We survey power lines, quarries and farmland from fields with no runway, and our multicopters do not fly far enough.
We need a battery-electric fixed-wing drone of the four-plus-one kind: four fixed lift rotors for take-off and landing, and one propeller for cruise.

1. Quantity: 100 a year.
2. Span 4 m. Length at most 2.6 m over everything, propellers included.
3. Take-off mass at most 35 kg, with the video camera and a 5 kg payload aboard.
4. The payload measures up to 150 × 100 × 120 mm. It has four holes for M4 screws on the VESA 75 square, looks straight down, and needs 12 V and a trigger line.
5. A stabilised video camera sees all round, and from level to straight down.
6. Without payload it flies 2.5 hours at 22 m/s, after three minutes of hover and with 15% of the charge left.
7. Fully loaded it still cruises at 22 m/s, and reaches 35 m/s for a minute.
8. In hover the rotors can give 1.3 times the full weight on part-used batteries.
9. It stands 3 g in flight, and a touchdown at 0.5 m/s on hard ground.
10. The supply is 44.4 V nominal, to suit our chargers.
11. For the van it comes apart with hand tools into pieces no longer than 1.8 m.
12. It works in light rain and dew.
13. No propeller can be driven until a person beside the aircraft has armed it.

The maker has a general workshop for metal, wood, plastics and electronics assembly. Its outside suppliers cover machining, castings, mouldings, composites, circuit boards, motors and batteries.

# The design

**What the mission fixes**

The aircraft weighs 25.8 kg with its camera and 30.8 kg with 5 kg of payload, which is 302 N. The wing has 1.1 m². At a lift coefficient of 1.3 it stalls at √(2 × 302 / (1.225 × 1.1 × 1.3)) = 18.6 m/s, so 22 m/s is flyable when full. Hover sizes the motors and wiring, and cruise sizes the batteries. Below, x runs aft from the nose and y out from the centre, in mm.

**Keeping five discs apart**

A propeller in the nose would take the camera's and the air probe's clean air, so the cruise propeller pushes from the pod's tail. It is 533 mm across and turns beside the rear lift rotors, which are 610 mm across. With the booms at y = 625, 65 mm remains between the discs. At y = 500 they would overlap. A tail boom on the pod would cross the pusher's disc, so the two rotor booms carry the tail. An inverted V joins them into a closed frame and needs only two control surfaces.

**Hover and cruise power**

I estimate the loaded balance point at x = 808. The rotors stand at x = 106 and 1,406, so the rear pair carries 54%, or 81.5 N each. Ideal power is 81.5^1.5 / √(2 × 1.225 × 0.292) = 870 W. At 70% efficiency that is 1.24 kW, or 2.3 N m at 5,090 rpm. The direct-drive motors are rated 2.4 N m, with a 4 N m peak. That narrow margin rests on a guessed efficiency, so the windings' heat in hover is to be measured. All four draw a little over 100 A. A 508 mm propeller would need a fifth more power.

I estimate 131 N a rotor at full throttle and 122 N on used packs, still to be tested.

In cruise I assume a glide ratio of 13. Drag is 253 / 13 = 19.5 N, and 19.5 × 22 / 0.7 plus 20 W for electronics is about 630 W, or 14 A. Four packs of 13 Ah give 52 Ah. Less 4 Ah for hover and 8 Ah of reserve, this lasts 2.8 hours. At 35 m/s I expect 39 N of drag, which asks about 2.5 N m of the pusher motor. That is above its 2 N m rating and below its 3.5 N m peak, so it suits a dash only.

**A wing that parts beside the booms**

A wing split at the pod would leave panels 1,850 mm long, over the van's limit. I split it again at y = 650. An outer wing is then 1,350 mm long plus 250 mm of joiner.

The main carbon tube, 28 outside and 24.1 inside, passes through the pod. Outside the pod's flank acts 45% of the lift, 0.75 m out. At 3 g this gives 305 N m, and over 972 mm³ of section modulus about 315 MPa, ignoring relief from the booms' weight. The 24/20 joiner sees 135 N m / 703 mm³ = 192 MPa.

Yaw control twists the inner wing, as one rotor of a boom gives 131 N while the other drops to 20 N: 131 × 0.714 − 20 × 0.586 = 82 N m about the spar. A torque tube, 32 outside and wound at 45°, carries it at 31 MPa. Two 10 mm steel pins, 198 mm apart, pass 413 N each into the pod. In the 9 mm plywood root rib that is 4.6 MPa of bearing.

**Aluminium booms**

The booms are 30 × 1.2 aluminium 6061 tube. At full thrust the front one bends with 131 N × 543 mm, or 95 MPa at the mouth of its carrier. The first screw hole, 10 mm inside, about triples this at its edge, just above the alloy's yield of 276 MPa. Its fatigue life must be worked out, and the holes may have to move to the boom's side. Carbon would save about 0.4 kg. I keep aluminium because the front and rear booms are drilled for cross screws, a dowel and leads, and metal takes these holes without bushes. The motor mounts are milled and the couplings turned.

**Formed shells over a frame**

Sixteen shells an aircraft make 1,600 a year. Laminates would be stiffer, but each occupies a mould while it cures. Formed ASA takes minutes on one tool: 1.3 mm for the pod and 1 mm for wing and tail. The shells therefore need draft, and the closed bodies a seam. The bending loads of wing and tail go through carbon tubes and strips and laser-cut birch plywood. Pieces with sockets in several directions, such as boom fairings and tail roots, and pieces that follow a curved shell, such as hatch rims, are sintered PA12, which needs no tool.

**Under the belly**

Two bent struts of 6 mm aluminium 7075 carry the pod. If one strut lands alone, at 43 N/mm, the peak is 0.5 × √(43,000 × 30.8) = 575 N, with the rotors still carrying the weight. At the outer screw hole this gives 288 N × 188 mm / 195 mm³ = 278 MPa, against a yield near 500 MPa. On one foot, at half the stiffness, it is 407 N and 392 MPa.

The payload stands on a flush plate with a 50 mm port. Its bay is 178 × 118 in plan, with 132 mm of height below the nearest cable.

The camera ball hangs on four silicone dampers. A slip ring lets it pan endlessly, and it tilts from 30° up to 90° down. About 0.25 kg balanced within 5 mm asks 0.012 N m of a tilt motor rated 0.08. Pan turns about the vertical, so weight asks nothing in level flight; its motor is rated 0.15 N m.

**Control surfaces**

At 35 m/s and 28° of travel, with a hinge coefficient of 0.01 per degree, a ruddervator asks 750 Pa × 0.0313 m² × 0.07 m × 0.28 = 0.46 N m. An aileron asks 0.26 N m. The servos are rated 0.5 and stall at 1.18 N m. The ruddervator's 8% margin hangs on that coefficient, so its load must be measured, or its travel limited at speed. Arm and horn are both 20 mm, so the torque passes one to one.

**Current, heat and arming**

The packs plug into a power board with a 60 A fuse for each motor. A second board makes 5, 7.4 and 12 V. The lift controllers sit in the inner wing, just inboard of the booms, with their fins in openings of an aluminium plate in the lower skin. Leads run inside wing and booms, with plugs at every field joint. The arming switch first charges the controllers, then lets a gate driver close the drives' return. On the pod's flank it would put an arm just behind the front right rotor, so it sits under the right wing tip, about a metre from the nearest disc. With its lever it is 33 mm tall and the tip only 21 mm deep inside, so it goes in from below, on an aluminium plate with two screws. This place costs four more contacts in the plugs at both wing joints, as both its leads are doubled: a single loose contact would otherwise stop all five motors in flight. In the pod its four cores run by way of the second board to the power board.

**From bench to field**

Frames and floor are bonded into one pod half, and the other half closes it. In the field the spars go through the pod, the inner wings slide on, and four M5 screws from above hold their pins. A strip of waterproof tape on each side then covers the screws' holes, and is renewed at each rigging. Booms, tail and outer wings follow, all with hex keys. With the rear hatch off and its leads unplugged, the avionics tray lifts out after two screws.

**Verdicts**

- Volume: not shown yet. Two aircraft a week need only 32 shells, but the hours in the bonding jigs are still to be worked out.
- Span: met, 4.0 m. Length: met, 2.3 m of 2.6 m, from the front blades to the tail.
- Take-off mass: met, 30.8 kg of 35 kg.
- Payload room, fixing and view: met, 150 × 100 × 120 mm in 178 × 118 × 132 mm. Payload supply and trigger: missed so far. Socket and leads are there, but the second board's circuit, which makes the 12 V and the triggering autopilot's 5 V, is still to be drawn.
- Camera: pan and tilt travel met; a clear view all round missed, as the struts' legs cross it aft, and near level the pusher's blades do too. Folding legs would leave only the blades but add drives and weight: do you want them, or may both stay in the picture?
- Endurance: to be tested. I expect 2.8 hours, and the drag of parked rotors is the main doubt.
- Loaded cruise at 22 m/s: to be tested. I expect it to lie 18% above the stall. The 35 m/s dash: to be tested.
- Lift reserve: to be tested. The rear rotors limit it, at an estimated 122 / 81.5 = 1.5.
- 3 g: to be tested. The main tube's 315 MPa has yet to be set against its supplier's bending strength; the bonds and the booms' screw holes need load and fatigue tests.
- Touchdown at 0.5 m/s: to be tested. The struts hold by calculation; a landing on one foot and the frames' bonds need drop tests.
- 44.4 V supply: met, 12 cells of 3.7 V in series.
- Van: met, 1.6 m of 1.8 m, with the joiner.
- Rain: to be tested. Gaskets and drains help, and tape covers the four 11 mm holes over the wing bolts, which would otherwise be open to the sky. The belly's port is open while a payload looks through it, and needs a window.
- Arming: missed so far. The sequence and the switch's place are settled, but the power board's circuit, with the gate driver that holds back all five motors, is still to be drawn.

One weak spot lies outside the list: a battery change means undoing five hatch screws.

The model that follows has both boards as bare plates, without these circuits, and they hold up its release.

design.py (build123d, millimetres) builds the pieces and their assembly, and ends with product, the parts list, where each made piece names the folder of its shop programs. Its other words: bodies: what moves as one, the first standing still; joins: how the copies of a body hold; joints: a tree, each at 0 in the pose drawn; loops: pins that close a linkage; cables: drawn only; order: each copy with the way it comes from, and how far; show: about six seconds of the product at work; carries: the load of its use; yearly: how many are made in a year; spec: the ratings, loads, sizes and flows of such a product; drives: what moves each axis; tools: tool points with their payload; balances: it walks, flies, swims or balances. Part 1 of 5:

FILE: design.py
"""Four-plus-one VTOL survey aeroplane. x runs aft from the nose, y to the right wing, z up from the floor."""
import functools
import math
from bisect import bisect

from build123d import *


# ---------------------------------------------------------------- sizes
BOND = 0.12  # glue line
SEAM = 0.08  # half of the glue line between two half shells
SOCKET_PLAY = 0.3  # of a tube that is bonded into sintered nylon
LEAD_IN = 0.6  # chamfer of sockets
SKIN = 1  # wing and tail skins
POD_WALL = 1.3
TAPE_W, TAPE_T, TAPE_BACK = 20, 0.5, 6  # glass tape inside the seams, and how far it reaches behind a leading edge
DRAFT = 0.045  # the belly's and the crown's slope from the centre seam

# Pod: x, half width, keel, shoulder, crown, fullness of the chine, fullness of the roof
POD = [
    (0, 3, 317, 320, 323, 0, 0),
    (30, 22, 286, 323, 340, 0, 0),
    (85, 48, 249, 331, 361, 0.3, 0),
    (150, 71, 240, 343, 383, 0.8, 0),
    (260, 96, 240, 362, 411, 1, 0),
    (420, 113, 240, 384, 437, 1, 0),
    (560, 118, 240, 396, 452, 1, 0),
    (720, 118, 240, 400, 458, 1, 0),
    (880, 115, 240, 392, 455, 1, 0),
    (1030, 105, 240, 379, 441, 1, 0.2),
    (1200, 79, 264, 365, 415, 1, 0.6),
    (1358, 46, 305, 362, 391, 1, 1),
]
POD_LENGTH, KEEL = POD[-1][0], 240
FILLET = [(55, 85), (80, 55), (100, 31), (112, 17), (120, 9), (128, 4), (138, 1), (150, 0), (160, -0.3)]  # wing root: y, drop of the underside
ROOT_BLUNT = 2  # the root's trailing edge is thicker than the wing's
FRONT_HATCH, FRONT_HATCH_LENGTH = Pos(70, 0, 346) * Rot(0, -9, 0), 615
BAY_HATCH, BAY_HATCH_LENGTH = Pos(880, 0, 441) * Rot(0, 8.5, 0), 320
HATCH_GAP, HATCH_LIP, RIM_T, SIDE_RIM = 0.6, 12, 3.8, (115, 438)
SPINE_RIM_T, SPINE_RIM_END = 5, 692  # thicker than the other rims, as its two arms carry hatch screws
FRONT_LEDGE, BAY_LEDGE, END_LEDGE = 19, 12, 22  # how far a rim reaches in from the sides and from the ends of its hatch
RIM_FOOT, RIM_LAND = 8, 1.5  # how far a rim reaches below its sill, and the height of its blunt edge there
GASKET_W, GASKET_T, GASKET_FITTED = 5, 1.5, 1.1
ANTENNA_X, ANTENNA_D, ANTENNA_H = 727, 24, 48
PROBE_X, PROBE_Z = 330, 325  # pitot probe on the right side
POD_COOLER, POD_COOLER_AT, POD_COOLER_SCREWS, POD_COOLER_SUNK = (116, 52), (1085, 335), (108, 42), 2.7  # on the right side
DRAIN_AT, DRAIN_D = (745, 16), 5

# Inside the pod
FRAME_T, FRAME_X = 4, {"bay": 296, "nose": 476, "front": 760, "rear": 856, "tail": 976, "aft": 1180}  # nose and tail frame stand on the struts
FRAME_GAP = 150  # between a frame's two sides
FLOOR_Z, FLOOR_T, FLOOR_W, FLOOR_TONGUE, FLOOR_FROM, FLOOR_TO = 256, 4, 180, 110, 290, 1018
PACK, PACK_X = (210, 45, 112), 605  # four on edge, between two foam stops that are cut to trim them from 583 to 653
STRAP_X, STRAP_W = (PACK_X - 60, PACK_X + 60), 25
PAYLOAD_X, PAYLOAD_Z, PAYLOAD_PLATE, PAYLOAD_BAY = 868, 248, (188, 128), (178, 118)  # under the wing, reached from below
PAYLOAD_SCREWS, PAYLOAD_HOLES, LENS_PORT = (172, 112), 75, 50  # the payload's four M4 stand on the VESA 75 square
PAYLOAD_PLUG, PAYLOAD_PLUG_Z = (24, 10), 312
SHELF_X, SHELF_Z, AFT_SHELF_X, AFT_SHELF_Z = (88, 150), 305, (1230, 1280), 360
SENSOR_AT, RECEIVER_PLACE = (380, 325), (1060, 360)
LOOM_Z, LANE, CLIP_X, CLIP_EYE = 300, 4.4, (580, 700), (23, 9.6)  # the cables run along both walls, in five rows of two
TRAY_Z, TRAY_T, TRAY_W, TRAY_FROM, TRAY_TO = 334, 2, 110, 962, 1186
TRAY_SCREW_X, TRAY_SCREW_Y = 985, 49
POWER_BOARD, POWER_BOARD_X, REGULATOR_BOARD, REGULATOR_BOARD_X = (150, 110, 2), 385, (100, 100, 1.6), 1122
BOARD_LIFT, BOARD_MARGIN = 7, 5
MOTOR_NAMES, PACK_PINS, MOTOR_PINS = ("rear right", "front right", "pusher", "front left", "rear left"), 11, 7.2  # XT90 and XT60
POWER_PLUGS = {"regulator": (-1, 49.5), "sense": (-33, 50)}
POWER_PLUGS |= {f"pack {k + 1}": (-59, 25 * k - 37.5) for k in range(4)} | {name: (56, 19 * k) for k, name in enumerate(MOTOR_NAMES, -2)}
REGULATOR_PLUGS = {"supply": (-43, 28), "sense": (-43, -28), "outputs": (-43, 0), "right": (-22, 43), "left": (-22, -43), "autopilot": (12, 43)}
REGULATOR_PLUGS |= {"camera": (12, -43), "payload": (28, -43), "radio": (43, -14), "pusher": (43, 14)}
SPAR_WEB_Y, SPAR_WEB_T = 84, 6

STRUT_X, STRUT_T, STRUT_R, STRUT_TOP = (497, 997), 6, 36, 237
STRUT_W, STRUT_FOOT_W, STRUT_KNEE, STRUT_ANKLE, STRUT_ANGLE = 38, 32, 107, 42, 57
STRUT_TAPER = (57, 212)  # the legs taper between the bends
STRUT_BREAK = 0.3  # its cut edges are broken so far, and are drawn square
STRUT_BOLTS, STRUT_SEAT = [(0, y) for y in (44, 16, -16, -44)], 124  # one row of screws, and the length of the seat
TEE_NUT, TEE_FLANGE = (6.5, 8), (15, 1.2)  # M5: diameter and height

# Wing, in its own frame: x from the main spar, z from the chord plane
WING = Pos(820, 0, 397) * Rot(0, 2, 0)
ROOT_Y, SADDLE_Y, JOINT_Y, PANEL, DIHEDRAL = 150, 600, 650, 1110, 1.5
ROOT_EDGES, JOINT_EDGES, PANEL_EDGES = (-150, 248), (-134, 200), (-26, 140)  # leading and trailing edge
TIP = [(0, -26, 140), (70, -17, 136), (135, 0, 131), (185, 24, 125), (215, 46, 119), (233, 68, 113), (240, 86, 106)]
OUTER = WING * Pos(0, JOINT_Y, 0) * Rot(DIHEDRAL, 0, 0)
EDGE = 1.3  # half of the trailing edge's thickness
FLANKS = {"belly": (0.042, 0.22, 0.08, 0.034), "fin": (0.078, 0.32, 0.13, 0.05)}  # slope of the flat, where it starts, two shape factors
SPIGOT, BUTT = 10, 0.15  # lap of a skin over a nylon end piece, and the gap at its end
SPAR_D, SPAR_Z, SLEEVE_D, JOINER_D, JOINER_IN, SPAR_PLAY = 28, 14, 32, 24, 250, 0.1
REAR_SPAR_D, REAR_SPAR_X, REAR_SPAR_Z = 12, 135, 7
ROOT_PINS, ROOT_PIN_D, WING_BOLT_Y = [(-90, 13), (108, 9)], 10, 136  # x, z
ROOT_BLOCK, ROOT_BLOCK_Z, DRIVER_HOLE = 16, (-8, 18), 11  # square bar, its ends from the pin's axis, and the way in for an M5 head
ROOT_PLUG, ROOT_PLUG_AT = (44, 16), (68, 13)
ROOT_SLOT = (148, 176)  # root rib and doubler carry the booms' torque between the pins, and are lightened only behind them
SERVO_PLUG, SERVO_PLUG_AT = (16, 8), (62, 12)
BOLT_TAPE_W, BOLT_TAPE_T = 24, 0.25  # waterproof tape over the wing bolts' holes
SWITCH_AT, SWITCH_PLATE, SWITCH_WAY, SWITCH_SCREWS = (40, 32), (34, 18), (17, 13), 26  # arming switch under the right tip: x, y from the panel's end; its plate, the opening behind it, its screws
PIN_D, PIN_X, PIN_Z, LOCK_Y = 8, -85, 8, 635  # incidence pin
ROOT_RIB_T, RIB_T, DOUBLER_T = 9, 3, 6
INNER_RIB_Y = (240, 310, 380, 440)
OUTER_RIBS = [(125, 3), (235, 9), (244.1, 9), (396, 3), (560, 3), (740, 3), (920, 3), (1085, 3)]  # y, thickness: the thick pair takes the joiner's end
WEB_AT, MAIN_WEB_T, WEB_FROM, WEB_TO, CAP_W, CAP_T = 0.25, 4, 0.8, 1098, 10, 2  # outer spar at a quarter of the chord
COOLER, COOLER_X, COOLER_Y, COOLER_T = (36, 60), 34, 510, 1.5
COOLER_PLATE, COOLER_WAY, COOLER_SCREWS = (120, 116), (110, 100), (50, 108, 3, 2)  # the cover round both windows, the opening behind it, its screws
CONTROLLER = (38, 84, 15.5)  # without the fins that show in the window

BOOM_Y, BOOM_Z, BOOM_D, BOOM_WALL = 625, 375, 30, 1.2
FAIRING_X, FAIRING_D, CARRIER_D, BOOM_SOCKET = (649, 1015), 38, 34, 110
FAIRING_BLEND = [(-2, 262, 36), (4, 266, 37), (9, 272, 40), (12.5, 280, 45.5), (14, 286, 49)]  # into the wing's underside: height over the boom's axis, length, width
BOOM_SEAT_D, BOOM_LEAD_IN, CARRIER_WALL, LEAD_HOLE, DOWEL_FIT = 30.2, 1, 2.5, 12, 3.98
SEAT_Z = BOOM_Z - (BOOM_SEAT_D - BOOM_D) / 2  # two screws draw each boom against the top of its socket
KEY_IN, KEY_HOLE, KEY_SPOT = (10, 74), 5.5, 0.7  # the screws' places from the socket's mouth, their holes, the depth of their spot faces
BOOM_KEY_X = [*(FAIRING_X[0] + x for x in KEY_IN), *(FAIRING_X[1] - x for x in KEY_IN)]
BOOM_WINDOW_X, BOOM_WINDOW = (790, 873), (40, 12)
BUNG_D, NUT_LENGTH, NUT_BORE, NUT_OFFSET = BOOM_D - 2 * BOOM_WALL - 0.2, 12, 18, 2.8  # what is bonded into a boom
ROTOR_X, TAIL_X, TAIL_SOCKET = (106, 1406), 1847, 60
COUPLING_X, COUPLING_D, COUPLING_LENGTH, COUPLING_BAND, COUPLING_RIB = 1596, 36, 66, (39, 8), (15, 21.5)
COUPLING_SOCKET, COUPLING_LEAD_IN, COUPLING_KEYS, COUPLING_SPIGOT, COUPLING_BORE = 62, 2, (17, 45), 36, 23.5
MOUNT_D, MOUNT_W, MOUNT_TOP, MOUNT_DISC, MOUNT_LEAD, MOUNT_HOLES = 76, 49, 18, 2.5, 22, 39
CLAMP_W, CLAMP_EAR, CLAMP_GAP, CLAMP_R, CLAMP_FILLET = 12, 11, 0.5, 18.5, 2.2
LIFT_MOTOR_D, LIFT_MOTOR_H, LIFT_PROP_D, LIFT_PITCH, PROP_PCD, PROP_HUB = 88, 37, 610, 203, 23, 8
PUSHER_Z, PUSHER_D, PUSHER_H, PUSHER_PROP_D, PUSHER_PITCH, PUSHER_HUB = 348, 70, 38, 533, 356, 16
PUSHER_PLATE_T, PUSHER_HOLES, PUSHER_PLATE_HOLES = 4, 28, 57

# Tail, in the left panel's frame: x from the socket's mouth, y up the panel, -z the inner face
TAIL_SLOPE, TAIL_SPAN, TAIL_BEND_R = 31, 607, 95
TAIL = Pos(TAIL_X, -BOOM_Y, SEAT_Z) * Rot(TAIL_SLOPE, 0, 0)
TAIL_LE, TAIL_TE, TAIL_SKIN = (18, 83), 253, (95, 545)
TAIL_BODY = [(0, 17.5, 17.5), (60, 18.2, 18.2), (120, 17.5, 15.5), (180, 15.5, 9.5), (225, 13.5, 4.8), (243, 10.5, 3), (251, 6, 2.2), (254, 2, 1.8)]  # round the socket: x, half height, half thickness
TAIL_SPAR_D, TAIL_SPAR_BACK, TAIL_SPAR, TAIL_RIB_Y = 12, 35, (20, 572), (300, 430)

# Control surfaces, in the frame of the flat face under the hinge: x aft, y along the hinge, z inward
HINGE_R, HINGE_ROD_D, HINGE_BORE, COVE, HINGE_WEB_X, WEB_T = 6.8, 4, 4.05, 4.5, -9.5, 3
AILERON_CHORD, AILERON_FROM, AILERON_PART, AILERON_LINK = 42, 399.5, 354, 50
RUDDER_CHORD, RUDDER_FROM, RUDDER_PART, RUDDER_LINK = 70, 96.5, 223.5, 100
BRACKET_IN, BRACKET_W, HORN_ASIDE = 40, 5, 4.5
SERVO_AHEAD, ARM, SERVO_Z = 50, 20, SKIN + BOND + 7.5
SERVO_COVER, SERVO_COVER_AT, SERVO_COVER_T, SERVO_COVER_SCREWS = (56, 68), (-58, 15), 1.5, (40, 60)

# Camera
BALL_X, BALL_Z, BALL_R, DRUM_R, DRUM_W, CHEEK_Y = 210, 152, 63, 59, 50, 28
PAN, TILT, TILT_RANGE, TILT_STOP_R = 25, -30, (-90, 30), 26
IDLER_SEAT, IDLER_STUB, BUSH_X, BUSH_D = 21.04, 11.96, 11.5, 5  # bearing 6801, and the bush of the pan motor's lead
LOBE_R, LOBE_WALL, POWDER_HOLE = 21, 1.6, 14  # the base's rear lobe is hollow, and is emptied through its top
GIMBAL_D, GIMBAL_NECK, GIMBAL_HOLE, PAN_PCD, TILT_PCD, DAMPERS = 64, 30, 36, 22, 20, (60, 52)

UP, DOWN = (Align.CENTER, Align.CENTER, Align.MIN), (Align.CENTER, Align.CENTER, Align.MAX)
CUT, KEEP = Mode.SUBTRACT, Mode.INTERSECT


# ---------------------------------------------------------------- shared geometry
def slab(x0, x1, y0, y1, z0, z1):
    return Solid.make_box(x1 - x0, y1 - y0, z1 - z0, Plane((x0, y0, z0)))


def rod(d, start, end):
    along = Vector(end) - Vector(start)
    return Solid.make_cylinder(d / 2, along.length, Plane(start, z_dir=along))


def seat_bore(d, mouth, bottom):
    """A bore with a lead-in chamfer at its mouth."""
    along = (Vector(bottom) - Vector(mouth)).normalized()
    return rod(d, mouth, bottom) + Solid.make_cone(d / 2 + 1.5 * LEAD_IN, d / 2 - LEAD_IN / 2, 2 * LEAD_IN, Plane(Vector(mouth) - along * LEAD_IN / 2, z_dir=along))


def spot(place, *point):
    return (place * Pos(*point)).position


def way(place, *direction):
    return spot(place, *direction) - place.position


def mix(a, b, share):
    return a + (b - a) * share


def solve(rising, low=0.0, high=1.0):
    for _ in range(40):
        middle = (low + high) / 2
        low, high = (low, middle) if rising(middle) > 0 else (middle, high)
    return low


def bezier(points, t):
    while len(points) > 1:
        points = [[mix(u, v, t) for u, v in zip(a, b)] for a, b in zip(points, points[1:])]
    return points[0]


def outline(runs, place):
    """A closed wire: each run is a corner or the four points of a curve, and straight lines join the runs."""
    edges = []
    for run, following in zip(runs, runs[1:] + runs[:1]):
        if len(run) > 1:
            edges.append(Edge.make_bezier(*map(place, run)))
        if math.dist(run[-1], following[0]) > 1e-6:
            edges.append(Edge.make_line(place(run[-1]), place(following[0])))
    return Wire(edges)


def faired(rows, x):
    """The row at x, on curves that pass through the given rows and never overshoot them."""
    rates = [[(v - u) / (b[0] - a[0]) for u, v in zip(a, b)] for a, b in zip(rows, rows[1:])]
    slopes = [rates[0], *([2 * p * q / (p + q) if p * q > 0 else 0 for p, q in zip(a, b)] for a, b in zip(rates, rates[1:])), rates[-1]]
    if x >= rows[-1][0]:
        return [a + (x - rows[-1][0]) * s for a, s in zip(rows[-1], slopes[-1])]
    k = max(bisect([r[0] for r in rows], x) - 1, 0)
    h = rows[k + 1][0] - rows[k][0]
    t = (x - rows[k][0]) / h
    return [bezier([[a], [a + h * p / 3], [b - h * q / 3], [b]], t)[0] for a, b, p, q in zip(rows[k], rows[k + 1], slopes[k], slopes[k + 1])]


def pod_curves(x, wall=0.0):
    """The right half of the pod's section as (y, z), wall inside its surface: keel, side and roof."""
    row, ahead = faired(POD, x), faired(POD, x + 1)
    _, w, keel, shoulder, crown, chine, roof = row
    side, floor, top = (wall * math.hypot(1, ahead[i] - row[i]) for i in (1, 2, 4))
    flat, knee, eave = mix(0.15, 0.6, chine) * w, mix(0.55, 0.97, chine) * w, mix(0.55, 0.85, roof)
    lower = [
        (flat - 0.15 * side, keel + floor + DRAFT * flat),
        (knee - mix(0.5, 1, chine) * side, keel + floor + DRAFT * knee),
        (mix(0.92, 0.97, chine) * w - side, mix(keel, shoulder, mix(0.5, 0.12, chine)) + mix(0.5, 0.2, chine) * floor),
        (w - side, shoulder),
    ]
    upper = [
        (w - side, shoulder),
        (0.94 * w - side, mix(shoulder, crown, eave) - eave * top),
        (eave * (w - side), crown - top - DRAFT * eave * w),
        (0, crown - top),
    ]
    return (0, keel + floor), lower, upper


def pod_section(x, wall=0.0, skirt=0):
    """The whole section, or with a skirt its right half, run on so far past the seam."""
    keel, lower, upper = pod_curves(x, wall)
    if skirt:
        runs = [[(-skirt, keel[1] - DRAFT * skirt)], lower, upper, [(-skirt, upper[3][1] + DRAFT * skirt)]]
    else:
        runs = [[keel], lower, upper, *([(-y, z) for y, z in run[::-1]] for run in (upper, lower))]
    return outline(runs, lambda p: Vector(x, *p))


def wall_section(x):
    """The wall of the right half, from seam to seam."""
    sides = [[[(SEAM, keel[1])], lower, [*upper[:3], (SEAM, upper[3][1])]] for keel, lower, upper in (pod_curves(x), pod_curves(x, POD_WALL))]
    return outline([*sides[0], *(run[::-1] for run in sides[1][::-1])], lambda p: Vector(x, *p))


def stations(start, end):
    count = max(round((end - start) / 18), 8)
    return [mix(start, end, math.sin(math.pi / 2 * k / count) ** 2) for k in range(count + 1)]


@functools.cache
def pod_body(wall=0.0, skirt=0, start=0.0, end=POD_LENGTH):
    return Solid.make_loft([pod_section(x, wall, skirt) for x in stations(start, end)])


def roof_place(x, hatch=None, above=0.0):
    """A place on the roof with z along its normal: on the crown, or on the right side so far above a hatch's sill."""
    point = lambda x, t: Vector(x, *bezier(pod_curves(x)[2], t))
    t = solve(lambda t: spot(hatch.inverse(), *point(x, t)).Z - above) if hatch else 1
    along = point(x + 1, t) - point(x - 1, t)
    across = point(x, t + 0.01) - point(x, t - 0.01) if hatch else Vector(0, -1, 0)
    return Plane(point(x, t), x_dir=along, z_dir=across.cross(along)).location


def side_place(x, z):
    """A place on the pod's right side, with z along its normal."""
    point = lambda x, t: Vector(x, *bezier(pod_curves(x)[1], t))
    t = solve(lambda t: point(x, t).Z - z)
    normal = (point(x, t + 0.01) - point(x, t - 0.01)).cross(point(x + 1, t) - point(x - 1, t))
    return Plane(point(x, t), x_dir=normal.cross(Vector(0, 0, 1)), z_dir=normal).location


def on_wall(x, z, depth=POD_WALL + BOND):
    """A place inside the pod's right side, with z pointing inward."""
    return side_place(x, z) * Pos(0, 0, -depth) * Rot(180, 0, 0)


def flank(kind, le, te, wall=0.0, drop=0.0):
    """One side of an aerofoil as (x, height), wall inside its surface: the curve from the nose, and the corner at the tail."""
    chord = te - le
    if kind == "crown":
        tail = (te - wall, EDGE - 0.8 * wall)
        return [(le + wall, 0), (le + 0.004 * chord + wall, 0.087 * chord + EDGE / 2 - 0.95 * wall), (le + chord / 3, 0.173 * chord + EDGE - 1.2 * wall), tail], tail
    slope, flat, knee, nose = FLANKS[kind]
    on_flat = lambda x: (x, slope * (te - x) + EDGE - wall + drop * (0.15 + (te - x) / chord))
    return [(le + wall, 0), (le + 0.002 * chord + wall + 0.05 * drop, nose * chord - wall + 0.8 * drop), on_flat(le + knee * chord), on_flat(le + flat * chord)], on_flat(te - wall)


def height(kind, edges, x, wall=0.0):
    curve, tail = flank(kind, *edges, wall)
    if x > curve[3][0]:
        return mix(curve[3][1], tail[1], (x - curve[3][0]) / (tail[0] - curve[3][0]))
    return bezier(curve, solve(lambda t: bezier(curve, t)[0] - x))[1]


WING_FOIL, TAIL_FOIL = ("crown", "belly"), ("fin", "fin")


def foil(y, edges, wall=0.0, kinds=WING_FOIL, drop=0.0, rise=0.0, blunt=0.0):
    (top, top_tail), (under, under_tail) = flank(kinds[0], *edges, wall), flank(kinds[1], *edges, wall, drop)
    x, high, low, broken = top_tail[0], top_tail[1] + rise + blunt, -under_tail[1] - blunt, (1.6 - 0.5 * wall) * bool(blunt)
    tail = [(x - broken, high), *[(x, high - broken), (x, low + broken)] * bool(blunt), (x - broken, low)]
    crown = [(x, z + rise * (z > 0)) for x, z in top[:3]] + [tail[0] if top[3] == top_tail else top[3]]
    runs = [crown, *([corner] for corner in tail), [(x, -z) for x, z in under[::-1]]]
    return outline(runs, lambda p: Vector(p[0], y, p[1]))


def inner_edges(y):
    return [mix(a, b, (y - ROOT_Y) / (JOINT_Y - ROOT_Y)) for a, b in zip(ROOT_EDGES, JOINT_EDGES)]


def outer_edges(y):
    return [mix(a, b, y / PANEL) for a, b in zip(JOINT_EDGES, PANEL_EDGES)]


def tail_edges(y):
    return [mix(*TAIL_LE, y / TAIL_SPAN), TAIL_TE]


def panel(edges, start, end, wall=0.0, kinds=WING_FOIL):
    return Solid.make_loft([foil(y, edges(y), wall, kinds) for y in (start, end)], ruled=True)


def root_fillet(wall=0.0):
    """The wing root that grows out of the pod's side, in the wing's frame. Its inside lies level with the skins' inside."""
    sections = []
    for y in range(FILLET[0][0], FILLET[-1][0] + 1, 5):
        drop, grow = faired(FILLET, y)[1], DRAFT * (ROOT_Y - y)
        steep = math.hypot(1, 0.9 * (faired(FILLET, y + 1)[1] - drop)) - 1
        edges = (ROOT_EDGES[0] - 0.2 * drop - grow, ROOT_EDGES[1] + 0.5 * drop + grow)
        sections.append(foil(y, edges, SKIN - POD_WALL + wall, drop=drop + grow + (POD_WALL - wall) * steep, rise=grow - 0.04 * drop, blunt=ROOT_BLUNT))
    return Solid.make_loft(sections)


def flat_face(edges, kind, x, y, swept=True):
    """A frame on the flat underside at x, y: z points inward, and y along the trailing edge if swept."""
    slope, sweep = FLANKS[kind][0], edges(y + 1)[1] - edges(y)[1]
    normal = Vector(-slope, slope * sweep, 1)
    along = Vector(sweep, 1, 0) if swept else Vector(0, 1, -slope * sweep)
    return Plane((x, y, -height(kind, edges(y), x)), x_dir=along.cross(normal), z_dir=normal).location


AILERON = flat_face(outer_edges, "belly", outer_edges(AILERON_FROM)[1] - AILERON_CHORD, AILERON_FROM)
RUDDER = flat_face(tail_edges, "fin", TAIL_TE - RUDDER_CHORD, RUDDER_FROM)
COOLERS = flat_face(inner_edges, "belly", 0, COOLER_Y, swept=False)
SWITCH_SEAT = flat_face(lambda y: faired(TIP, y - PANEL)[1:], "belly", SWITCH_AT[0], PANEL + SWITCH_AT[1], swept=False) * Rot(180, 0, 0)  # z points outward
FRONT_HATCH_SCREWS = [roof_place(80)], [roof_place(x, FRONT_HATCH, above) for x, above in ((515, 6.5), (600, 5))]  # on the crown, on each side
BAY_HATCH_SCREWS = [roof_place(x) for x in (890, 1192)], []


def left(place):
    """The place on the other side of the centre plane."""
    (x, y, z), (a, b, c) = place.position, place.orientation
    return Location((x, -y, z), (-a, b, -c))


def both(*places):
    return [*places, *map(left, places)]


def grid(x, y, z=0.0):
    return [Pos(i * x / 2, j * y / 2, z) for i in (-1, 1) for j in (-1, 1)]


def ring(diameter, count, z=0.0, start=0.0):
    return [Rot(0, 0, start + 360 * k / count) * Pos(diameter / 2, 0, z) for k in range(count)]


def handed(part):
    return part.mirror(Plane.XZ)


def window(face, x, y, size, radius=4):
    """A routed opening in a lower skin round the point x, y of a flat face."""
    centre, aft = spot(face, x, y, 0), way(face, 1, 0, 0)
    with BuildSketch(Plane((centre.X, centre.Y, -30), x_dir=(aft.X, aft.Y, 0), z_dir=(0, 0, 1))) as opening:
        RectangleRounded(size[0] + 1, size[1] + 1, radius + 0.5)
    return opening.sketch


# ---------------------------------------------------------------- pod
def pod_holes():
    """Routed after forming, in the right half: where, which way, how large."""
    bolts = [((x, y, KEEL - 2), (0, 0, 1), 6) for x in STRUT_X for _, y in STRUT_BOLTS if y > 0]
    return [*bolts, ((*DRAIN_AT, KEEL - 2), (0, 0, 1), DRAIN_D), ((ANTENNA_X, 0, faired(POD, ANTENNA_X)[4] + 2), (0, 0, -1), 6.6)]


def belly_opening():
    """Round the payload plate"""
    with BuildSketch() as opening:
        with Locations((PAYLOAD_X, 0)):
            RectangleRounded(PAYLOAD_PLATE[0] + 2 * HATCH_GAP, PAYLOAD_PLATE[1] + 2 * HATCH_GAP, 8 + HATCH_GAP)
    return opening.sketch


PROBE_Y = side_place(PROBE_X, PROBE_Z).position.Y
SIDE_HOLES = [((PROBE_X, PROBE_Y + 3, PROBE_Z), (0, -1, 0), 8.1)]
ROOT_HOLES = [(spot(WING, x, WING_BOLT_Y, z + ROOT_BLOCK_Z[1] + 8), way(WING, 0, 0, -1), DRIVER_HOLE) for x, z in ROOT_PINS]  # over the wing bolts


@functools.cache
def pod_half():
    with BuildPart() as nose:
        extrude(Face(pod_section(0, 0.2)), 1, dir=(1, 0, 0))
        split(bisect_by=Plane.XZ.offset(-SEAM - 0.02), keep=Keep.BOTTOM)
    with BuildPart() as root:
        add(root_fillet().moved(WING))
        split(bisect_by=Plane.XZ.offset(-ROOT_Y))
        add(pod_body(POD_WALL / 2, 4, 600, 1150), mode=CUT)
    with BuildPart() as pod:
        add(Solid.make_loft([wall_section(x) for x in stations(0, POD_LENGTH)]))
        add([nose.part, root.part])
        add(root_fillet(POD_WALL).moved(WING), mode=CUT)
        for hatch, length in ((FRONT_HATCH, FRONT_HATCH_LENGTH), (BAY_HATCH, BAY_HATCH_LENGTH)):
            add(slab(0, length, -10, 140, 0, 80).moved(hatch), mode=CUT)
        with Locations((BALL_X, 0, KEEL)):
            Cylinder(GIMBAL_HOLE / 2, 12, rotation=(0, 0, -90), mode=CUT)
        extrude(Plane.XY.offset(KEEL - 2) * belly_opening(), 10, mode=CUT)
        for at, along, d in [*pod_holes(), *ROOT_HOLES]:
            with Locations(Plane(at, x_dir=(0, -1, 0), z_dir=along)):
                Cylinder(d / 2, 10, align=UP, mode=CUT)
    return pod.part


def pod_window():
    """The opening for the pusher controller's cooling plate, as (x, z)."""
    with BuildSketch() as opening:
        with Locations(POD_COOLER_AT):
            RectangleRounded(POD_COOLER[0] + 1, POD_COOLER[1] + 2, 4)
    return opening.sketch


def make_pod_right():
    with BuildPart() as pod:
        add(pod_half())
        extrude(Plane.XZ * pod_window(), -ROOT_Y, mode=CUT)
        for at, along, d in SIDE_HOLES:
            add(rod(d, at, Vector(at) + Vector(along) * 10), mode=CUT)
    return pod.part


def make_pod_left():
    return handed(pod_half())


def hatch_screws(screws):
    return [*screws[0], *both(*screws[1])]


def hatch(sill, length, screws):
    start = sill.position.X
    with BuildPart() as cover:
        add(pod_body(0, 0, start - 20, start + length + 20).moved(sill.inverse()))
        add(slab(HATCH_GAP, length - HATCH_GAP, -140, 140, HATCH_GAP, 80), mode=KEEP)
        add(pod_body(POD_WALL, 0, start - 20, start + length + 20).moved(sill.inverse()), mode=CUT)
        with Locations(*[sill.inverse() * place for place in hatch_screws(screws)]):
            Cylinder(1.7, 8, mode=CUT)
    return cover.part


def make_front_hatch():
    return hatch(FRONT_HATCH, FRONT_HATCH_LENGTH, FRONT_HATCH_SCREWS)


def make_bay_hatch():
    return hatch(BAY_HATCH, BAY_HATCH_LENGTH, BAY_HATCH_SCREWS)


INSERT_SUNK = Pos(0, 0, -POD_WALL - 0.4)


def roof_plan(sill, start, end, inset=0.0, z=0.0, wall=0.0):
    """The roof's outline from start to end along a sill, z above it and wall inside its surface, drawn in by inset at each side."""
    side = []
    for x in stations(start, end):
        at = spot(sill, x, 0, z)
        roof = pod_curves(at.X, wall)[2]
        side.append((x, bezier(roof, solve(lambda t: bezier(roof, t)[1] - at.Z))[0] - inset))
    with BuildSketch() as plan:
        with BuildLine():
            halves = Spline(*side), Spline(*[(x, -y) for x, y in side])
            for tip in (0, 1):
                Line(halves[0] @ tip, halves[1] @ tip)
        make_face()
    return plan.sketch


def hatch_plan(sill, length, ledge, back=0.0):
    """The opening inside a hatch's rim, in the sill's plane, or an outline so far back on the rim."""
    return roof_plan(sill, END_LEDGE - back, length - END_LEDGE + back, ledge - back)


def rim_plan(sill, start, end):
    """Trims a rim's foot to a land, where the roof is so flat that it would run out thin."""
    return roof_plan(sill, start - 5, end + 5, z=RIM_LAND - RIM_FOOT, wall=POD_WALL + BOND)


def hatch_rim(sill, length, ledge, start, end, screws, posts=(), thickness=RIM_T):
    """The lip that is bonded under a hatch's edge, from start to end along its sill, with a rebate for the gasket and a boss for each screw"""
    x0, x1 = sill.position.X + start - 25, sill.position.X + end + 25
    inside = lambda wall: pod_body(POD_WALL + wall, 0, x0, x1).moved(sill.inverse())
    with BuildPart() as hollow:
        add(inside(BOND + thickness))
        for post in [*(rod(9, place.position, spot(place, 0, 0, -7.5)) for place in screws), *posts]:
            add(post.moved(sill.inverse()), mode=CUT)
    with BuildPart() as rebate:
        extrude(hatch_plan(sill, length, ledge, GASKET_W + 0.3), 80, dir=(0, 0, 1))
        add(inside(GASKET_FITTED), mode=CUT)
    with BuildPart() as rim:
        add(inside(BOND))
        add(slab(start, end, -140, 140, -RIM_FOOT, 80), mode=KEEP)
        add(hollow.part, mode=CUT)
        extrude(hatch_plan(sill, length, ledge), 80, both=True, mode=CUT)
        add(rebate.part, mode=CUT)
        for place in screws:
            with Locations(sill.inverse() * place):
                Cylinder(2, 20, mode=CUT)
    return rim.part


def make_nose_rim():
    return hatch_rim(FRONT_HATCH, FRONT_HATCH_LENGTH, FRONT_LEDGE, -HATCH_LIP, SIDE_RIM[0], FRONT_HATCH_SCREWS[0])


def make_side_rim_right():
    with BuildPart() as rim:
        add(hatch_rim(FRONT_HATCH, FRONT_HATCH_LENGTH, FRONT_LEDGE, SIDE_RIM[0] + 1, SIDE_RIM[1] - 1, []))
        split(bisect_by=Plane.XZ, keep=Keep.BOTTOM)
    return rim.part


def make_side_rim_left():
    return handed(make_side_rim_right())


def make_spine_rim():
    crown = faired(POD, ANTENNA_X)[4]
    seat = rod(16, (ANTENNA_X, 0, crown - 7), (ANTENNA_X, 0, crown + 2))
    span = SIDE_RIM[1], SPINE_RIM_END
    with BuildPart() as rim:
        add(hatch_rim(FRONT_HATCH, FRONT_HATCH_LENGTH, FRONT_LEDGE, *span, both(*FRONT_HATCH_SCREWS[1]), [seat], SPINE_RIM_T))
        extrude(rim_plan(FRONT_HATCH, *span), 80, both=True, mode=KEEP)
        add(rod(6.6, (ANTENNA_X, 0, crown - 9), (ANTENNA_X, 0, crown + 2)).moved(FRONT_HATCH.inverse()), mode=CUT)
    return rim.part


def make_bay_rim():
    span = -HATCH_LIP, BAY_HATCH_LENGTH + HATCH_LIP
    with BuildPart() as rim:
        add(hatch_rim(BAY_HATCH, BAY_HATCH_LENGTH, BAY_LEDGE, *span, BAY_HATCH_SCREWS[0]))
        extrude(rim_plan(BAY_HATCH, *span), 80, both=True, mode=KEEP)
    return rim.part


def gasket(sill, length, ledge):
    """Foam tape as it lies in the rim's rebate, before the hatch squeezes it"""
    inside = lambda wall: pod_body(POD_WALL + wall, 0, sill.position.X - 20, sill.position.X + length + 20).moved(sill.inverse())
    with BuildPart() as foam:
        extrude(hatch_plan(sill, length, ledge, GASKET_W) - hatch_plan(sill, length, ledge), 80, dir=(0, 0, 1))
        add(inside(GASKET_FITTED - GASKET_T), mode=KEEP)
        add(inside(GASKET_FITTED - 0.03), mode=CUT)
    return foam.part


def make_front_gasket():
    return gasket(FRONT_HATCH, FRONT_HATCH_LENGTH, FRONT_LEDGE)


def make_bay_gasket():
    return gasket(BAY_HATCH, BAY_HATCH_LENGTH, BAY_LEDGE)


def seam_tape(start, end, crown=False):
    """Glass tape as it is laid across the pod's seam, on the keel or under the crown"""

    def across(x, wall):
        keel, _, roof = pod_curves(x, POD_WALL + wall)
        level = lambda y: bezier(roof, solve(lambda t: y - bezier(roof, t)[0]))[1] if crown else keel[1] + DRAFT * y
        return [Vector(x, k * TAPE_W / 4, level(abs(k) * TAPE_W / 4)) for k in ((-2, -1, 0, 1, 2) if crown else (-2, 0, 2))]

    return Solid.make_loft([Wire.make_polygon([*across(x, BOND), *across(x, BOND + TAPE_T)[::-1]]) for x in stations(start, end)])


def make_bow_tape():
    return seam_tape(70, BALL_X - 40)


def make_keel_tape():
    return seam_tape(BALL_X + 40, FRAME_X["front"] - FRAME_T)


def make_stern_tape():
    return seam_tape(FRAME_X["tail"] + FRAME_T, POD_LENGTH - 26)


def make_spine_tape():
    return seam_tape(FRAME_X["front"] + FRAME_T, FRAME_X["rear"] - FRAME_T, crown=True)


def make_crown_tape():
    return seam_tape(BAY_HATCH.position.X + BAY_HATCH_LENGTH + HATCH_LIP + 2, POD_LENGTH - 26, crown=True)


def make_bolt_tape_right():
    """Waterproof tape on the wing root, over the holes of two wing bolts, in the wing's frame"""
    front, rear = ROOT_PINS[0][0] - 16, ROOT_PINS[1][0] + 16
    with BuildPart() as tape:
        add(root_fillet(-0.05 - BOLT_TAPE_T))
        add(slab(front, rear, WING_BOLT_Y - BOLT_TAPE_W / 2, WING_BOLT_Y + BOLT_TAPE_W / 2, 15, 60), mode=KEEP)
        add(root_fillet(-0.05), mode=CUT)
    return tape.part


def make_bolt_tape_left():
    return handed(make_bolt_tape_right())


def frame_blank(name, top=None, looms=True, thickness=FRAME_T):
    """A frame's outline as (y, z), taken at its narrower face, with notches for the keel's tape and for the cables"""
    x = FRAME_X[name] + thickness / 2 * (-1 if FRAME_X[name] < PACK_X else 1)
    with BuildSketch() as blank:
        add(Plane.YZ.offset(x).to_local_coords(Face(pod_section(x, POD_WALL + BOND))))
        with Locations((0, faired(POD, x)[2])):
            Rectangle(TAPE_W + 2, 2 * (POD_WALL + 2), mode=CUT)
        if looms:
            with Locations((0, LOOM_Z)), GridLocations(2 * side_place(x, LOOM_Z).position.Y, 0, 2, 1):
                RectangleRounded(2 * (CLIP_EYE[1] + 4), CLIP_EYE[0] + 2, 3, mode=CUT)
        if top:
            with Locations((0, top)):
                Rectangle(300, 200, align=(Align.CENTER, Align.MIN), mode=CUT)
    return blank.sketch


def floor_slot(width):
    with BuildSketch() as slot:
        with Locations((0, FLOOR_Z + FLOOR_T / 2 + 0.1)):
            Rectangle(width + 0.2, FLOOR_T + 0.3)
    return slot.sketch


def frame_opening(bottom, top=500, radius=15):
    with BuildSketch() as opening:
        with Locations((0, bottom)):
            RectangleRounded(FRAME_GAP, top - bottom, radius, align=(Align.CENTER, Align.MIN))
    return opening.sketch


def make_bay_frame():
    """Carries the front end of the floor, under the power board."""
    with BuildPart() as frame:
        with BuildSketch():
            add(frame_blank("bay", FLOOR_Z + 24, looms=False))
            add(floor_slot(FLOOR_TONGUE), mode=CUT)
        extrude(amount=FRAME_T / 2, both=True)
    return frame.part


def make_nose_frame():
    """Leads the front strut's load into the pod's sides; the packs leave over its middle."""
    with BuildPart() as frame:
        with BuildSketch():
            add(frame_blank("nose", 395))
            add([floor_slot(FLOOR_TONGUE), frame_opening(FLOOR_Z + 34)], mode=CUT)
        extrude(amount=FRAME_T / 2, both=True)
    return frame.part


def make_front_frame():
    with BuildPart() as frame:
        with BuildSketch():
            add(frame_blank("front"))
            add([floor_slot(FLOOR_W), frame_opening(FLOOR_Z + 34, 428, 40)], mode=CUT)
        extrude(amount=FRAME_T / 2, both=True)
    return frame.part


def make_rear_frame():
    """An arch over the payload, which stands on the floor's two rails."""
    with BuildPart() as frame:
        with BuildSketch():
            add(frame_blank("rear"))
            add(frame_opening(KEEL - 40, 426, 40), mode=CUT)
            Rectangle(300, 2 * (FLOOR_Z + FLOOR_T), mode=CUT)
        extrude(amount=FRAME_T / 2, both=True)
    return frame.part


def make_tail_frame():
    """Leads the rear strut's load into the pod's sides, and carries the tray and the payload's socket."""
    with BuildPart() as frame:
        with BuildSketch():
            add(frame_blank("tail", 412))
            add([floor_slot(FLOOR_TONGUE), frame_opening(TRAY_Z)], mode=CUT)
            with Locations((0, PAYLOAD_PLUG_Z)):
                RectangleRounded(PAYLOAD_PLUG[0] + 0.2, PAYLOAD_PLUG[1] + 0.2, 2.1, mode=CUT)
            with Locations((-48, 298), (48, 298)):
                SlotOverall(52, 36, mode=CUT)
        extrude(amount=FRAME_T / 2, both=True)
    return frame.part


def make_aft_frame():
    """The tray's end lies in its slot, and the pusher's leads pass below."""
    with BuildPart() as frame:
        with BuildSketch():
            add(frame_blank("aft", TRAY_Z + 12, looms=False, thickness=RIB_T))
            with Locations((0, TRAY_Z + TRAY_T / 2 + 0.1)):
                Rectangle(TRAY_W + 0.4, TRAY_T + 0.2, mode=CUT)
            with Locations((0, TRAY_Z - 29)):
                SlotOverall(128, 40, mode=CUT)
        extrude(amount=RIB_T / 2, both=True)
    return frame.part


def make_floor():
    front, rear = FRAME_X["nose"] + FRAME_T / 2, FRAME_X["tail"] - FRAME_T / 2
    with BuildPart() as floor:
        with BuildSketch():
            with Locations(((front + rear) / 2, 0)):
                Rectangle(rear - front, FLOOR_W)
            with Locations(((FLOOR_FROM + FLOOR_TO) / 2, 0)):
                RectangleRounded(FLOOR_TO - FLOOR_FROM, FLOOR_TONGUE, 5)
            with Locations((POWER_BOARD_X, 0)):
                RectangleRounded(POWER_BOARD[0] - 30, POWER_BOARD[1] - 40, 15, mode=CUT)
            with Locations((PAYLOAD_X, 0)):
                RectangleRounded(*PAYLOAD_BAY, 8, mode=CUT)
            with Locations(*[(x, y) for x in STRUT_X for _, y in STRUT_BOLTS]):
                Circle(3, mode=CUT)
        extrude(amount=FLOOR_T)
    return floor.part


def shelf(span, z):
    """Carries a satellite receiver"""
    inside = section(pod_body(POD_WALL + BOND, 0, span[0] - 20, span[1] + 20), Plane.XY.offset(z)).moved(Pos(0, 0, -z))
    with BuildPart() as board:
        with BuildSketch():
            add(inside)
            with Locations((sum(span) / 2, 0)):
                Rectangle(span[1] - span[0], 200, mode=KEEP)
        extrude(amount=RIB_T)
    return board.part


def make_nose_shelf():
    return shelf(SHELF_X, SHELF_Z)


def make_aft_shelf():
    return shelf(AFT_SHELF_X, AFT_SHELF_Z)


def make_payload_frame():
    """Bonded between belly and floor, with the seat of the payload plate"""
    length = FRAME_X["tail"] - FRAME_X["front"] - FRAME_T - 2 * BOND
    with BuildPart() as frame:
        with BuildSketch(Plane.XY.offset(KEEL)):
            RectangleRounded(length, PAYLOAD_PLATE[1] + 22, 4)
        extrude(amount=PAYLOAD_Z - KEEL)
        with BuildSketch(Plane.XY.offset(PAYLOAD_Z)):
            RectangleRounded(PAYLOAD_PLATE[0] + 8, PAYLOAD_PLATE[1] + 8, 8)
            RectangleRounded(*PAYLOAD_BAY, 8, mode=CUT)
            with GridLocations(*PAYLOAD_SCREWS, 2, 2):
                Circle(6.5)
                Circle(2.5, mode=CUT)
        extrude(amount=FLOOR_Z - PAYLOAD_Z)
        add(pod_body(POD_WALL + BOND, 0, PAYLOAD_X - 130, PAYLOAD_X + 130).moved(Pos(-PAYLOAD_X, 0, 0)), mode=KEEP)
        extrude(Pos(-PAYLOAD_X, 0, 0) * belly_opening(), PAYLOAD_Z, mode=CUT)
    return frame.part


PAYLOAD_SCREW_Z, PAYLOAD_TOP, PORT_Z, PORT_HEAD = PAYLOAD_Z - 3, PAYLOAD_Z + 7, (KEEL + 1.5, KEEL + 4.5), 56
PAYLOAD_POCKET, PAYLOAD_RIB_H = (174, 98), 6  # the ribs stand up into the bay, and end below the payload
PAYLOAD_SIDE_RIB, PAYLOAD_CROSS_RIB = (156, 8), 5  # the cross ribs lead the bosses' load to the side ribs, and those to the screws


def make_payload_plate():
    """Lies flush in the belly. The payload is screwed to its four bosses, and looks down through its port"""
    with BuildPart() as pocket:
        with BuildSketch(Plane.XY.offset(KEEL)):
            RectangleRounded(*PAYLOAD_POCKET, 8)
            with GridLocations(PAYLOAD_HOLES, PAYLOAD_HOLES, 2, 2):
                Circle(6, mode=CUT)
            with GridLocations(PAYLOAD_HOLES, 0, 2, 1):
                Rectangle(PAYLOAD_CROSS_RIB, PAYLOAD_PLATE[1], mode=CUT)
        extrude(amount=20)
        add(on_belly(2.5), mode=KEEP)
        add(rod(PORT_HEAD + 6, (0, 0, KEEL), (0, 0, PORT_Z[1])), mode=CUT)
    with BuildPart() as plate:
        with BuildSketch(Plane.XY.offset(KEEL - 1)):
            RectangleRounded(*PAYLOAD_PLATE, 8)
            Circle(LENS_PORT / 2, mode=CUT)
            with GridLocations(*PAYLOAD_SCREWS, 2, 2):
                Circle(2.25, mode=CUT)
        extrude(amount=PAYLOAD_Z - KEEL + 1)
        add(on_belly(0), mode=KEEP)
        add(pocket.part, mode=CUT)
        with BuildSketch(Plane.XY.offset(PAYLOAD_Z)):
            with GridLocations(0, PAYLOAD_POCKET[1] + PAYLOAD_SIDE_RIB[1], 1, 2):
                Rectangle(*PAYLOAD_SIDE_RIB)
            with GridLocations(PAYLOAD_HOLES, 0, 2, 1):
                Rectangle(PAYLOAD_CROSS_RIB, PAYLOAD_POCKET[1])
        extrude(amount=PAYLOAD_RIB_H)
        add(rod(PORT_HEAD + 0.6, (0, 0, KEEL - 1), (0, 0, PORT_Z[0])), mode=CUT)
        with Locations(*grid(*PAYLOAD_SCREWS, PAYLOAD_SCREW_Z)):
            Cylinder(4.2, 10, align=DOWN, mode=CUT)
        with Locations(*grid(PAYLOAD_HOLES, PAYLOAD_HOLES, PAYLOAD_TOP)):
            Cylinder(6, PAYLOAD_TOP - PAYLOAD_Z, align=DOWN)
            Cylinder(2.5, 8, align=DOWN, mode=CUT)
    return plate.part


def make_probe_boss():
    with BuildPart() as boss:
        with BuildSketch(Plane.XZ.offset(6 - PROBE_Y)):
            with Locations((PROBE_X, PROBE_Z)):
                Circle(20)
        extrude(amount=-10)
        add(rod(16, (PROBE_X, PROBE_Y - 11, PROBE_Z), (PROBE_X, PROBE_Y, PROBE_Z)))
        add(pod_body(POD_WALL + BOND, 0, PROBE_X - 40, PROBE_X + 40), mode=KEEP)
        add(rod(8 + SOCKET_PLAY, (PROBE_X, PROBE_Y - 12, PROBE_Z), (PROBE_X, PROBE_Y + 5, PROBE_Z)), mode=CUT)
    return boss.part


POD_COOLER_SEAT = on_wall(*POD_COOLER_AT, POD_COOLER_SUNK)


def make_pod_cooler_frame():
    with BuildPart() as frame:
        with BuildSketch(Plane.XY.offset(-3)):
            RectangleRounded(POD_COOLER[0] + 14, POD_COOLER[1] + 14, 6)
        extrude(amount=8)
        add(pod_body(POD_WALL + BOND, 0, POD_COOLER_AT[0] - 90, POD_COOLER_AT[0] + 90).moved(POD_COOLER_SEAT.inverse()), mode=KEEP)
        with BuildSketch():
            RectangleRounded(POD_COOLER[0] + 0.8, POD_COOLER[1] + 0.8, 3)
        extrude(amount=-4, mode=CUT)
        with BuildSketch():
            RectangleRounded(COOLER_WAY[1], CONTROLLER[0] + 4, 2)
            with GridLocations(*POD_COOLER_SCREWS, 2, 2):
                Circle(0.85)
        extrude(amount=6, both=True, mode=CUT)
    return frame.part


def make_pod_cooling_plate():
    with BuildPart() as plate:
        with BuildSketch():
            RectangleRounded(*POD_COOLER, 3)
            RectangleRounded(*COOLER[::-1], 3, mode=CUT)
            with GridLocations(*POD_COOLER_SCREWS, 2, 2):
                Circle(1.2, mode=CUT)
        extrude(amount=-COOLER_T)
    return plate.part


def make_spar_web():
    """Ties the main spar to the two wing frames"""
    front, rear, spar = FRAME_X["front"] + FRAME_T / 2, FRAME_X["rear"] - FRAME_T / 2, spot(WING, 0, 0, SPAR_Z)
    with BuildPart() as web:
        with BuildSketch(Plane.XZ):
            with Locations(((front + rear) / 2, 388)):
                Rectangle(rear - front, 88)
            with Locations((spar.X, spar.Z)):
                Circle(SPAR_D / 2 + 0.2, mode=CUT)
            with Locations(((front + rear) / 2, 370)):
                SlotOverall(60, 26, mode=CUT)
        extrude(amount=SPAR_WEB_T / 2, both=True)
    return web.part


def on_belly(lift):
    """All that lies above the V of the belly, lifted so far."""
    z = KEEL + lift
    return Solid.extrude(Face(Wire.make_polygon([(-100, 0, z), (-100, 80, z + 80 * DRAFT), (-100, 80, z + 40), (-100, -80, z + 40), (-100, -80, z + 80 * DRAFT)])), (200, 0, 0))


def make_strut_pad():
    with BuildPart() as pad:
        with BuildSketch(Plane.XY.offset(STRUT_TOP)):
            RectangleRounded(STRUT_W, STRUT_SEAT, 4)
            with Locations(*STRUT_BOLTS):
                Circle(2.8, mode=CUT)
        extrude(amount=10)
        add(on_belly(-0.09), mode=CUT)
    return pad.part


TEE_NUT_Z = FLOOR_Z - TEE_FLANGE[1] - 0.3


def make_strut_block():
    """Doubler between belly and floor, with the seats of four tee nuts"""
    with BuildPart() as block:
        with BuildSketch(Plane.XY.offset(KEEL)):
            RectangleRounded(STRUT_W, STRUT_SEAT, 4)
            with Locations(*STRUT_BOLTS):
                Circle(TEE_NUT[0] / 2 + 0.1, mode=CUT)
            with GridLocations(STRUT_W - 14, STRUT_SEAT / 3 - 4, 2, 3):
                SlotOverall(30, 6, rotation=90, mode=CUT)
        extrude(amount=FLOOR_Z - KEEL)
        add(on_belly(POD_WALL + 0.05), mode=KEEP)
        with Locations(*[(x, y, TEE_NUT_Z) for x, y in STRUT_BOLTS]):
            Cylinder(TEE_FLANGE[0] / 2 + 0.2, 3, align=UP, mode=CUT)
        with Locations((0, 0, KEEL)):  # over the keel's tape
            Box(STRUT_W, TAPE_W + 1, POD_WALL + 1.5, align=UP, mode=CUT)
    return block.part


def strut_line():
    """Corners of the strut's middle line as (y, z), from the centre to the right foot."""
    top = STRUT_TOP - STRUT_T / 2
    foot = STRUT_KNEE + (top - STRUT_ANKLE) / math.tan(math.radians(STRUT_ANGLE))
    return [(0, top), (STRUT_KNEE, top), (foot, STRUT_ANKLE), (foot, 0)]

def make_strut():
    corners = strut_line()[1:]
    with BuildPart() as strut:
        with BuildSketch(Plane.YZ):
            with BuildLine():
                FilletPolyline(*[(-y, z) for y, z in corners[::-1]], *corners, radius=STRUT_R + STRUT_T / 2)
            trace(line_width=STRUT_T)
        extrude(amount=STRUT_W / 2, both=True)
        with BuildSketch(Plane.XZ):
            taper = [(STRUT_FOOT_W / 2, -1), (STRUT_FOOT_W / 2, STRUT_TAPER[0]), (STRUT_W / 2, STRUT_TAPER[1]), (STRUT_W / 2 + 1, STRUT_TAPER[1]), (STRUT_W / 2 + 1, STRUT_TOP + 1)]
            Polygon(*taper, *[(-x, z) for x, z in taper[::-1]], align=None)
        extrude(amount=300, both=True, mode=KEEP)
        with Locations(*[(x, y, STRUT_TOP) for x, y in STRUT_BOLTS]):
            Hole(2.75, STRUT_T + 1)
    return strut.part


def make_motor_wall():
    """Closes the pod's tail and takes the pusher's thrust"""
    start, axis = POD_LENGTH - 24, Plane.YZ.offset(POD_LENGTH) * Pos(0, PUSHER_Z)
    with BuildPart() as hollow:
        add(pod_body(POD_WALL + 2.2, 0, start - 2, POD_LENGTH - 5))
        with BuildSketch(axis):
            with GridLocations(PUSHER_PLATE_HOLES, PUSHER_PLATE_HOLES, 2, 2):
                Circle(5.5)
        extrude(amount=-12, mode=CUT)
    with BuildPart() as wall:
        add(pod_body(POD_WALL + BOND, 0, start, POD_LENGTH + 0.2))
        add(hollow.part, mode=CUT)
        with BuildSketch(axis):
            Circle(29)
            with GridLocations(PUSHER_PLATE_HOLES, PUSHER_PLATE_HOLES, 2, 2):
                Circle(2.5)
        extrude(amount=13, both=True, mode=CUT)
    return wall.part


PUSHER_LEAD_Z = -20


def make_pusher_plate():
    with BuildPart() as plate:
        with BuildSketch():
            RectangleRounded(76, 76, 14)
            Circle(8, mode=CUT)
            with Locations((0, PUSHER_LEAD_Z)):
                Circle(LEAD_HOLE / 2, mode=CUT)
            for pattern in (PUSHER_HOLES, PUSHER_PLATE_HOLES):
                with GridLocations(pattern, pattern, 2, 2):
                    Circle(2.25, mode=CUT)
        extrude(amount=PUSHER_PLATE_T)
    return plate.part


SPINNER_D, SPINNER_H, SPINNER_R, SPANNER_DEPTH = 28, 17, 5, 6


def make_spinner_nut():
    with BuildPart() as nut:
        with BuildSketch(Plane.XZ):
            Polygon((4, 0), (SPINNER_D / 2, 0), (SPINNER_D / 2, SPINNER_H), (4, SPINNER_H), align=None)
            fillet(vertices().group_by(Axis.Y)[-1].sort_by(Axis.X)[-1], SPINNER_R)
        revolve()
        for side in (1, -1):  # holes for a pin spanner
            add(rod(3, (side * SPINNER_D / 2, 0, SPINNER_H / 2), (side * (SPINNER_D / 2 - SPANNER_DEPTH), 0, SPINNER_H / 2)), mode=CUT)
    return nut.part


def make_tray():
    """Carries the avionics under the bay hatch, and spreads the radio's heat"""
    with BuildPart() as tray:
        with BuildSketch():
            with Locations(((TRAY_FROM + TRAY_TO) / 2, 0)):
                RectangleRounded(TRAY_TO - TRAY_FROM, TRAY_W, 6)
            with Locations((REGULATOR_BOARD_X, 0)):
                RectangleRounded(72, 72, 10, mode=CUT)
            with Locations((TRAY_SCREW_X, -TRAY_SCREW_Y), (TRAY_SCREW_X, TRAY_SCREW_Y)):
                Circle(1.7, mode=CUT)
        extrude(amount=TRAY_T)
    return tray.part


def make_tray_stop():
    with BuildPart() as stop:
        with BuildSketch():
            Rectangle(14, 2 * TRAY_SCREW_Y + 14)
            with GridLocations(0, 2 * TRAY_SCREW_Y, 1, 2):
                Circle(2, mode=CUT)
            SlotOverall(80, 8, rotation=90, mode=CUT)
        extrude(amount=-8)
    return stop.part


def board_holes(size, z=0.0):
    return grid(size[0] - 2 * BOARD_MARGIN, size[1] - 2 * BOARD_MARGIN, z)


def board_seat(size, thickness):
    with BuildPart() as seat:
        with BuildSketch():
            RectangleRounded(*size[:2], 5)
            RectangleRounded(size[0] - 20, size[1] - 20, 6, mode=CUT)
        extrude(amount=thickness)
        with Locations(*board_holes(size)):
            Cylinder(4, BOARD_LIFT, align=UP)
            Cylinder(2, 3 * BOARD_LIFT, mode=CUT)
    return seat.part


def make_power_seat():
    return board_seat(POWER_BOARD, 3)


def make_board_seat():
    return board_seat(REGULATOR_BOARD, 1.5)


def board(size):
    with BuildPart() as bare:
        with BuildSketch():
            RectangleRounded(*size[:2], 3)
            with Locations(*board_holes(size)):
                Circle(1.6, mode=CUT)
        extrude(amount=size[2])
    return bare.part


def make_power_board():
    return board(POWER_BOARD)


def make_regulator_board():
    return board(REGULATOR_BOARD)


# ---------------------------------------------------------------- wing
def skin(edges, start, end, side, kinds=WING_FOIL, openings=(), cut_away=None):
    with BuildPart() as shell:
        add(panel(edges, start, end, 0, kinds))
        add(panel(edges, start - 2, end + 2, SKIN, kinds), mode=CUT)
        split(bisect_by=Plane.XY.offset(side * SEAM), keep=Keep.TOP if side > 0 else Keep.BOTTOM)
        for opening in openings:
            extrude(opening, 30, mode=CUT)
        if cut_away:
            extrude(cut_away, 40, both=True, mode=CUT)
    return shell.part


INNER_SKIN, OUTER_SKIN = (ROOT_Y + 2 * BUTT, SADDLE_Y - BUTT), (2 * BUTT, PANEL - BUTT)


def cooler_windows():
    return [window(COOLERS, 0, 0, COOLER_PLATE)]


def servo_window(flap, link):
    return window(flap, SERVO_COVER_AT[0], link + SERVO_COVER_AT[1], SERVO_COVER)


def aileron_cove(side):
    """The notch that a skin has for the aileron."""
    a, b = (spot(AILERON, -COVE, y, HINGE_R * (1 + side)) for y in (-2, 760))
    c = spot(AILERON, 80, -2, 0)
    with BuildSketch() as notch:
        Polygon((a.X, a.Y), (c.X, c.Y), (c.X, b.Y), (b.X, b.Y), align=None)
        fillet(vertices().sort_by_distance((a.X, a.Y, 0))[0], 2)
    return notch.sketch


def make_inner_top_right():
    return skin(inner_edges, *INNER_SKIN, 1)


def make_inner_top_left():
    return handed(make_inner_top_right())


def make_inner_bottom_right():
    return skin(inner_edges, *INNER_SKIN, -1, openings=cooler_windows())


def make_inner_bottom_left():
    return handed(make_inner_bottom_right())


def make_outer_top_right():
    return skin(outer_edges, *OUTER_SKIN, 1, cut_away=aileron_cove(1))


def make_outer_top_left():
    return handed(make_outer_top_right())


def make_outer_bottom_right():
    return skin(outer_edges, *OUTER_SKIN, -1, openings=[servo_window(AILERON, AILERON_LINK)], cut_away=aileron_cove(-1))


def make_outer_bottom_left():
    return handed(make_outer_bottom_right())


def nose_tape(edges, start, end, kinds=WING_FOIL):
    """Glass tape as it is laid round the inside of a leading edge, across the seam"""

    def nose(y, side, wall):
        curve = flank(kinds[side < 0], *edges(y), SKIN + BOND / 2 + wall)[0]
        t = solve(lambda t: bezier(curve, t)[0] - edges(y)[0] - TAPE_BACK)
        return [(x, side * z) for x, z in (bezier(curve[: k + 1], t) for k in range(4))]

    crescent = lambda y: [nose(y, 1, 0), nose(y, 1, TAPE_T)[::-1], nose(y, -1, TAPE_T), nose(y, -1, 0)[::-1]]
    return Solid.make_loft([outline(crescent(y), lambda p: Vector(p[0], y, p[1])) for y in (start, end)], ruled=True)


def make_inner_tape_right():
    return nose_tape(inner_edges, ROOT_Y + ROOT_RIB_T + 1, SADDLE_Y - SPIGOT - 1)


def make_inner_tape_left():
    return handed(make_inner_tape_right())


def make_outer_tape_right():
    return nose_tape(outer_edges, ROOT_RIB_T + 1, PANEL - SPIGOT - 1)


def make_outer_tape_left():
    return handed(make_outer_tape_right())


def rib_blank(edges, kinds=WING_FOIL, flap=None, y=0.0, root=False):
    """A rib's outline as (x, z). It starts behind the seam's tape, and ends short of the trailing edge, or at the web in front of a control surface"""
    face = Plane.XZ.to_local_coords(Face(foil(0, edges, SKIN + BOND, kinds)))
    start, end = -200 if root else edges[0] + TAPE_BACK + 0.5, [(edges[1] - 14, z) for z in (-40, 60)]
    if flap:
        along = spot(flap.inverse(), edges[1] - 60, y, 0).Y
        end = [(p.X, p.Z) for p in (spot(flap, HINGE_WEB_X - WEB_T - 0.02, along, z) for z in (-40, 60))]
    return face & Face(Wire.make_polygon([(start, -40), *end, (start, 60)]))


def lightening(edges, spans, kinds=WING_FOIL, rim=5.0):
    """Slots in a rib, each from one x to another, that follow its height; the cables run through them."""
    slots = []
    for span in spans:
        tops, bottoms = ([height(kind, edges, x, SKIN) for x in span] for kind in kinds)
        width = min(*(t + b - 2 * rim for t, b in zip(tops, bottoms)), span[1] - span[0] - 2)
        a, b = (Vector(x, (t - u) / 2) for x, t, u in zip(span, tops, bottoms))
        with BuildSketch() as slot:
            with Locations((a + b) / 2):
                SlotOverall((b - a).length, width, rotation=math.degrees(math.atan2(b.Y - a.Y, b.X - a.X)))
        slots.append(slot.sketch)
    return slots
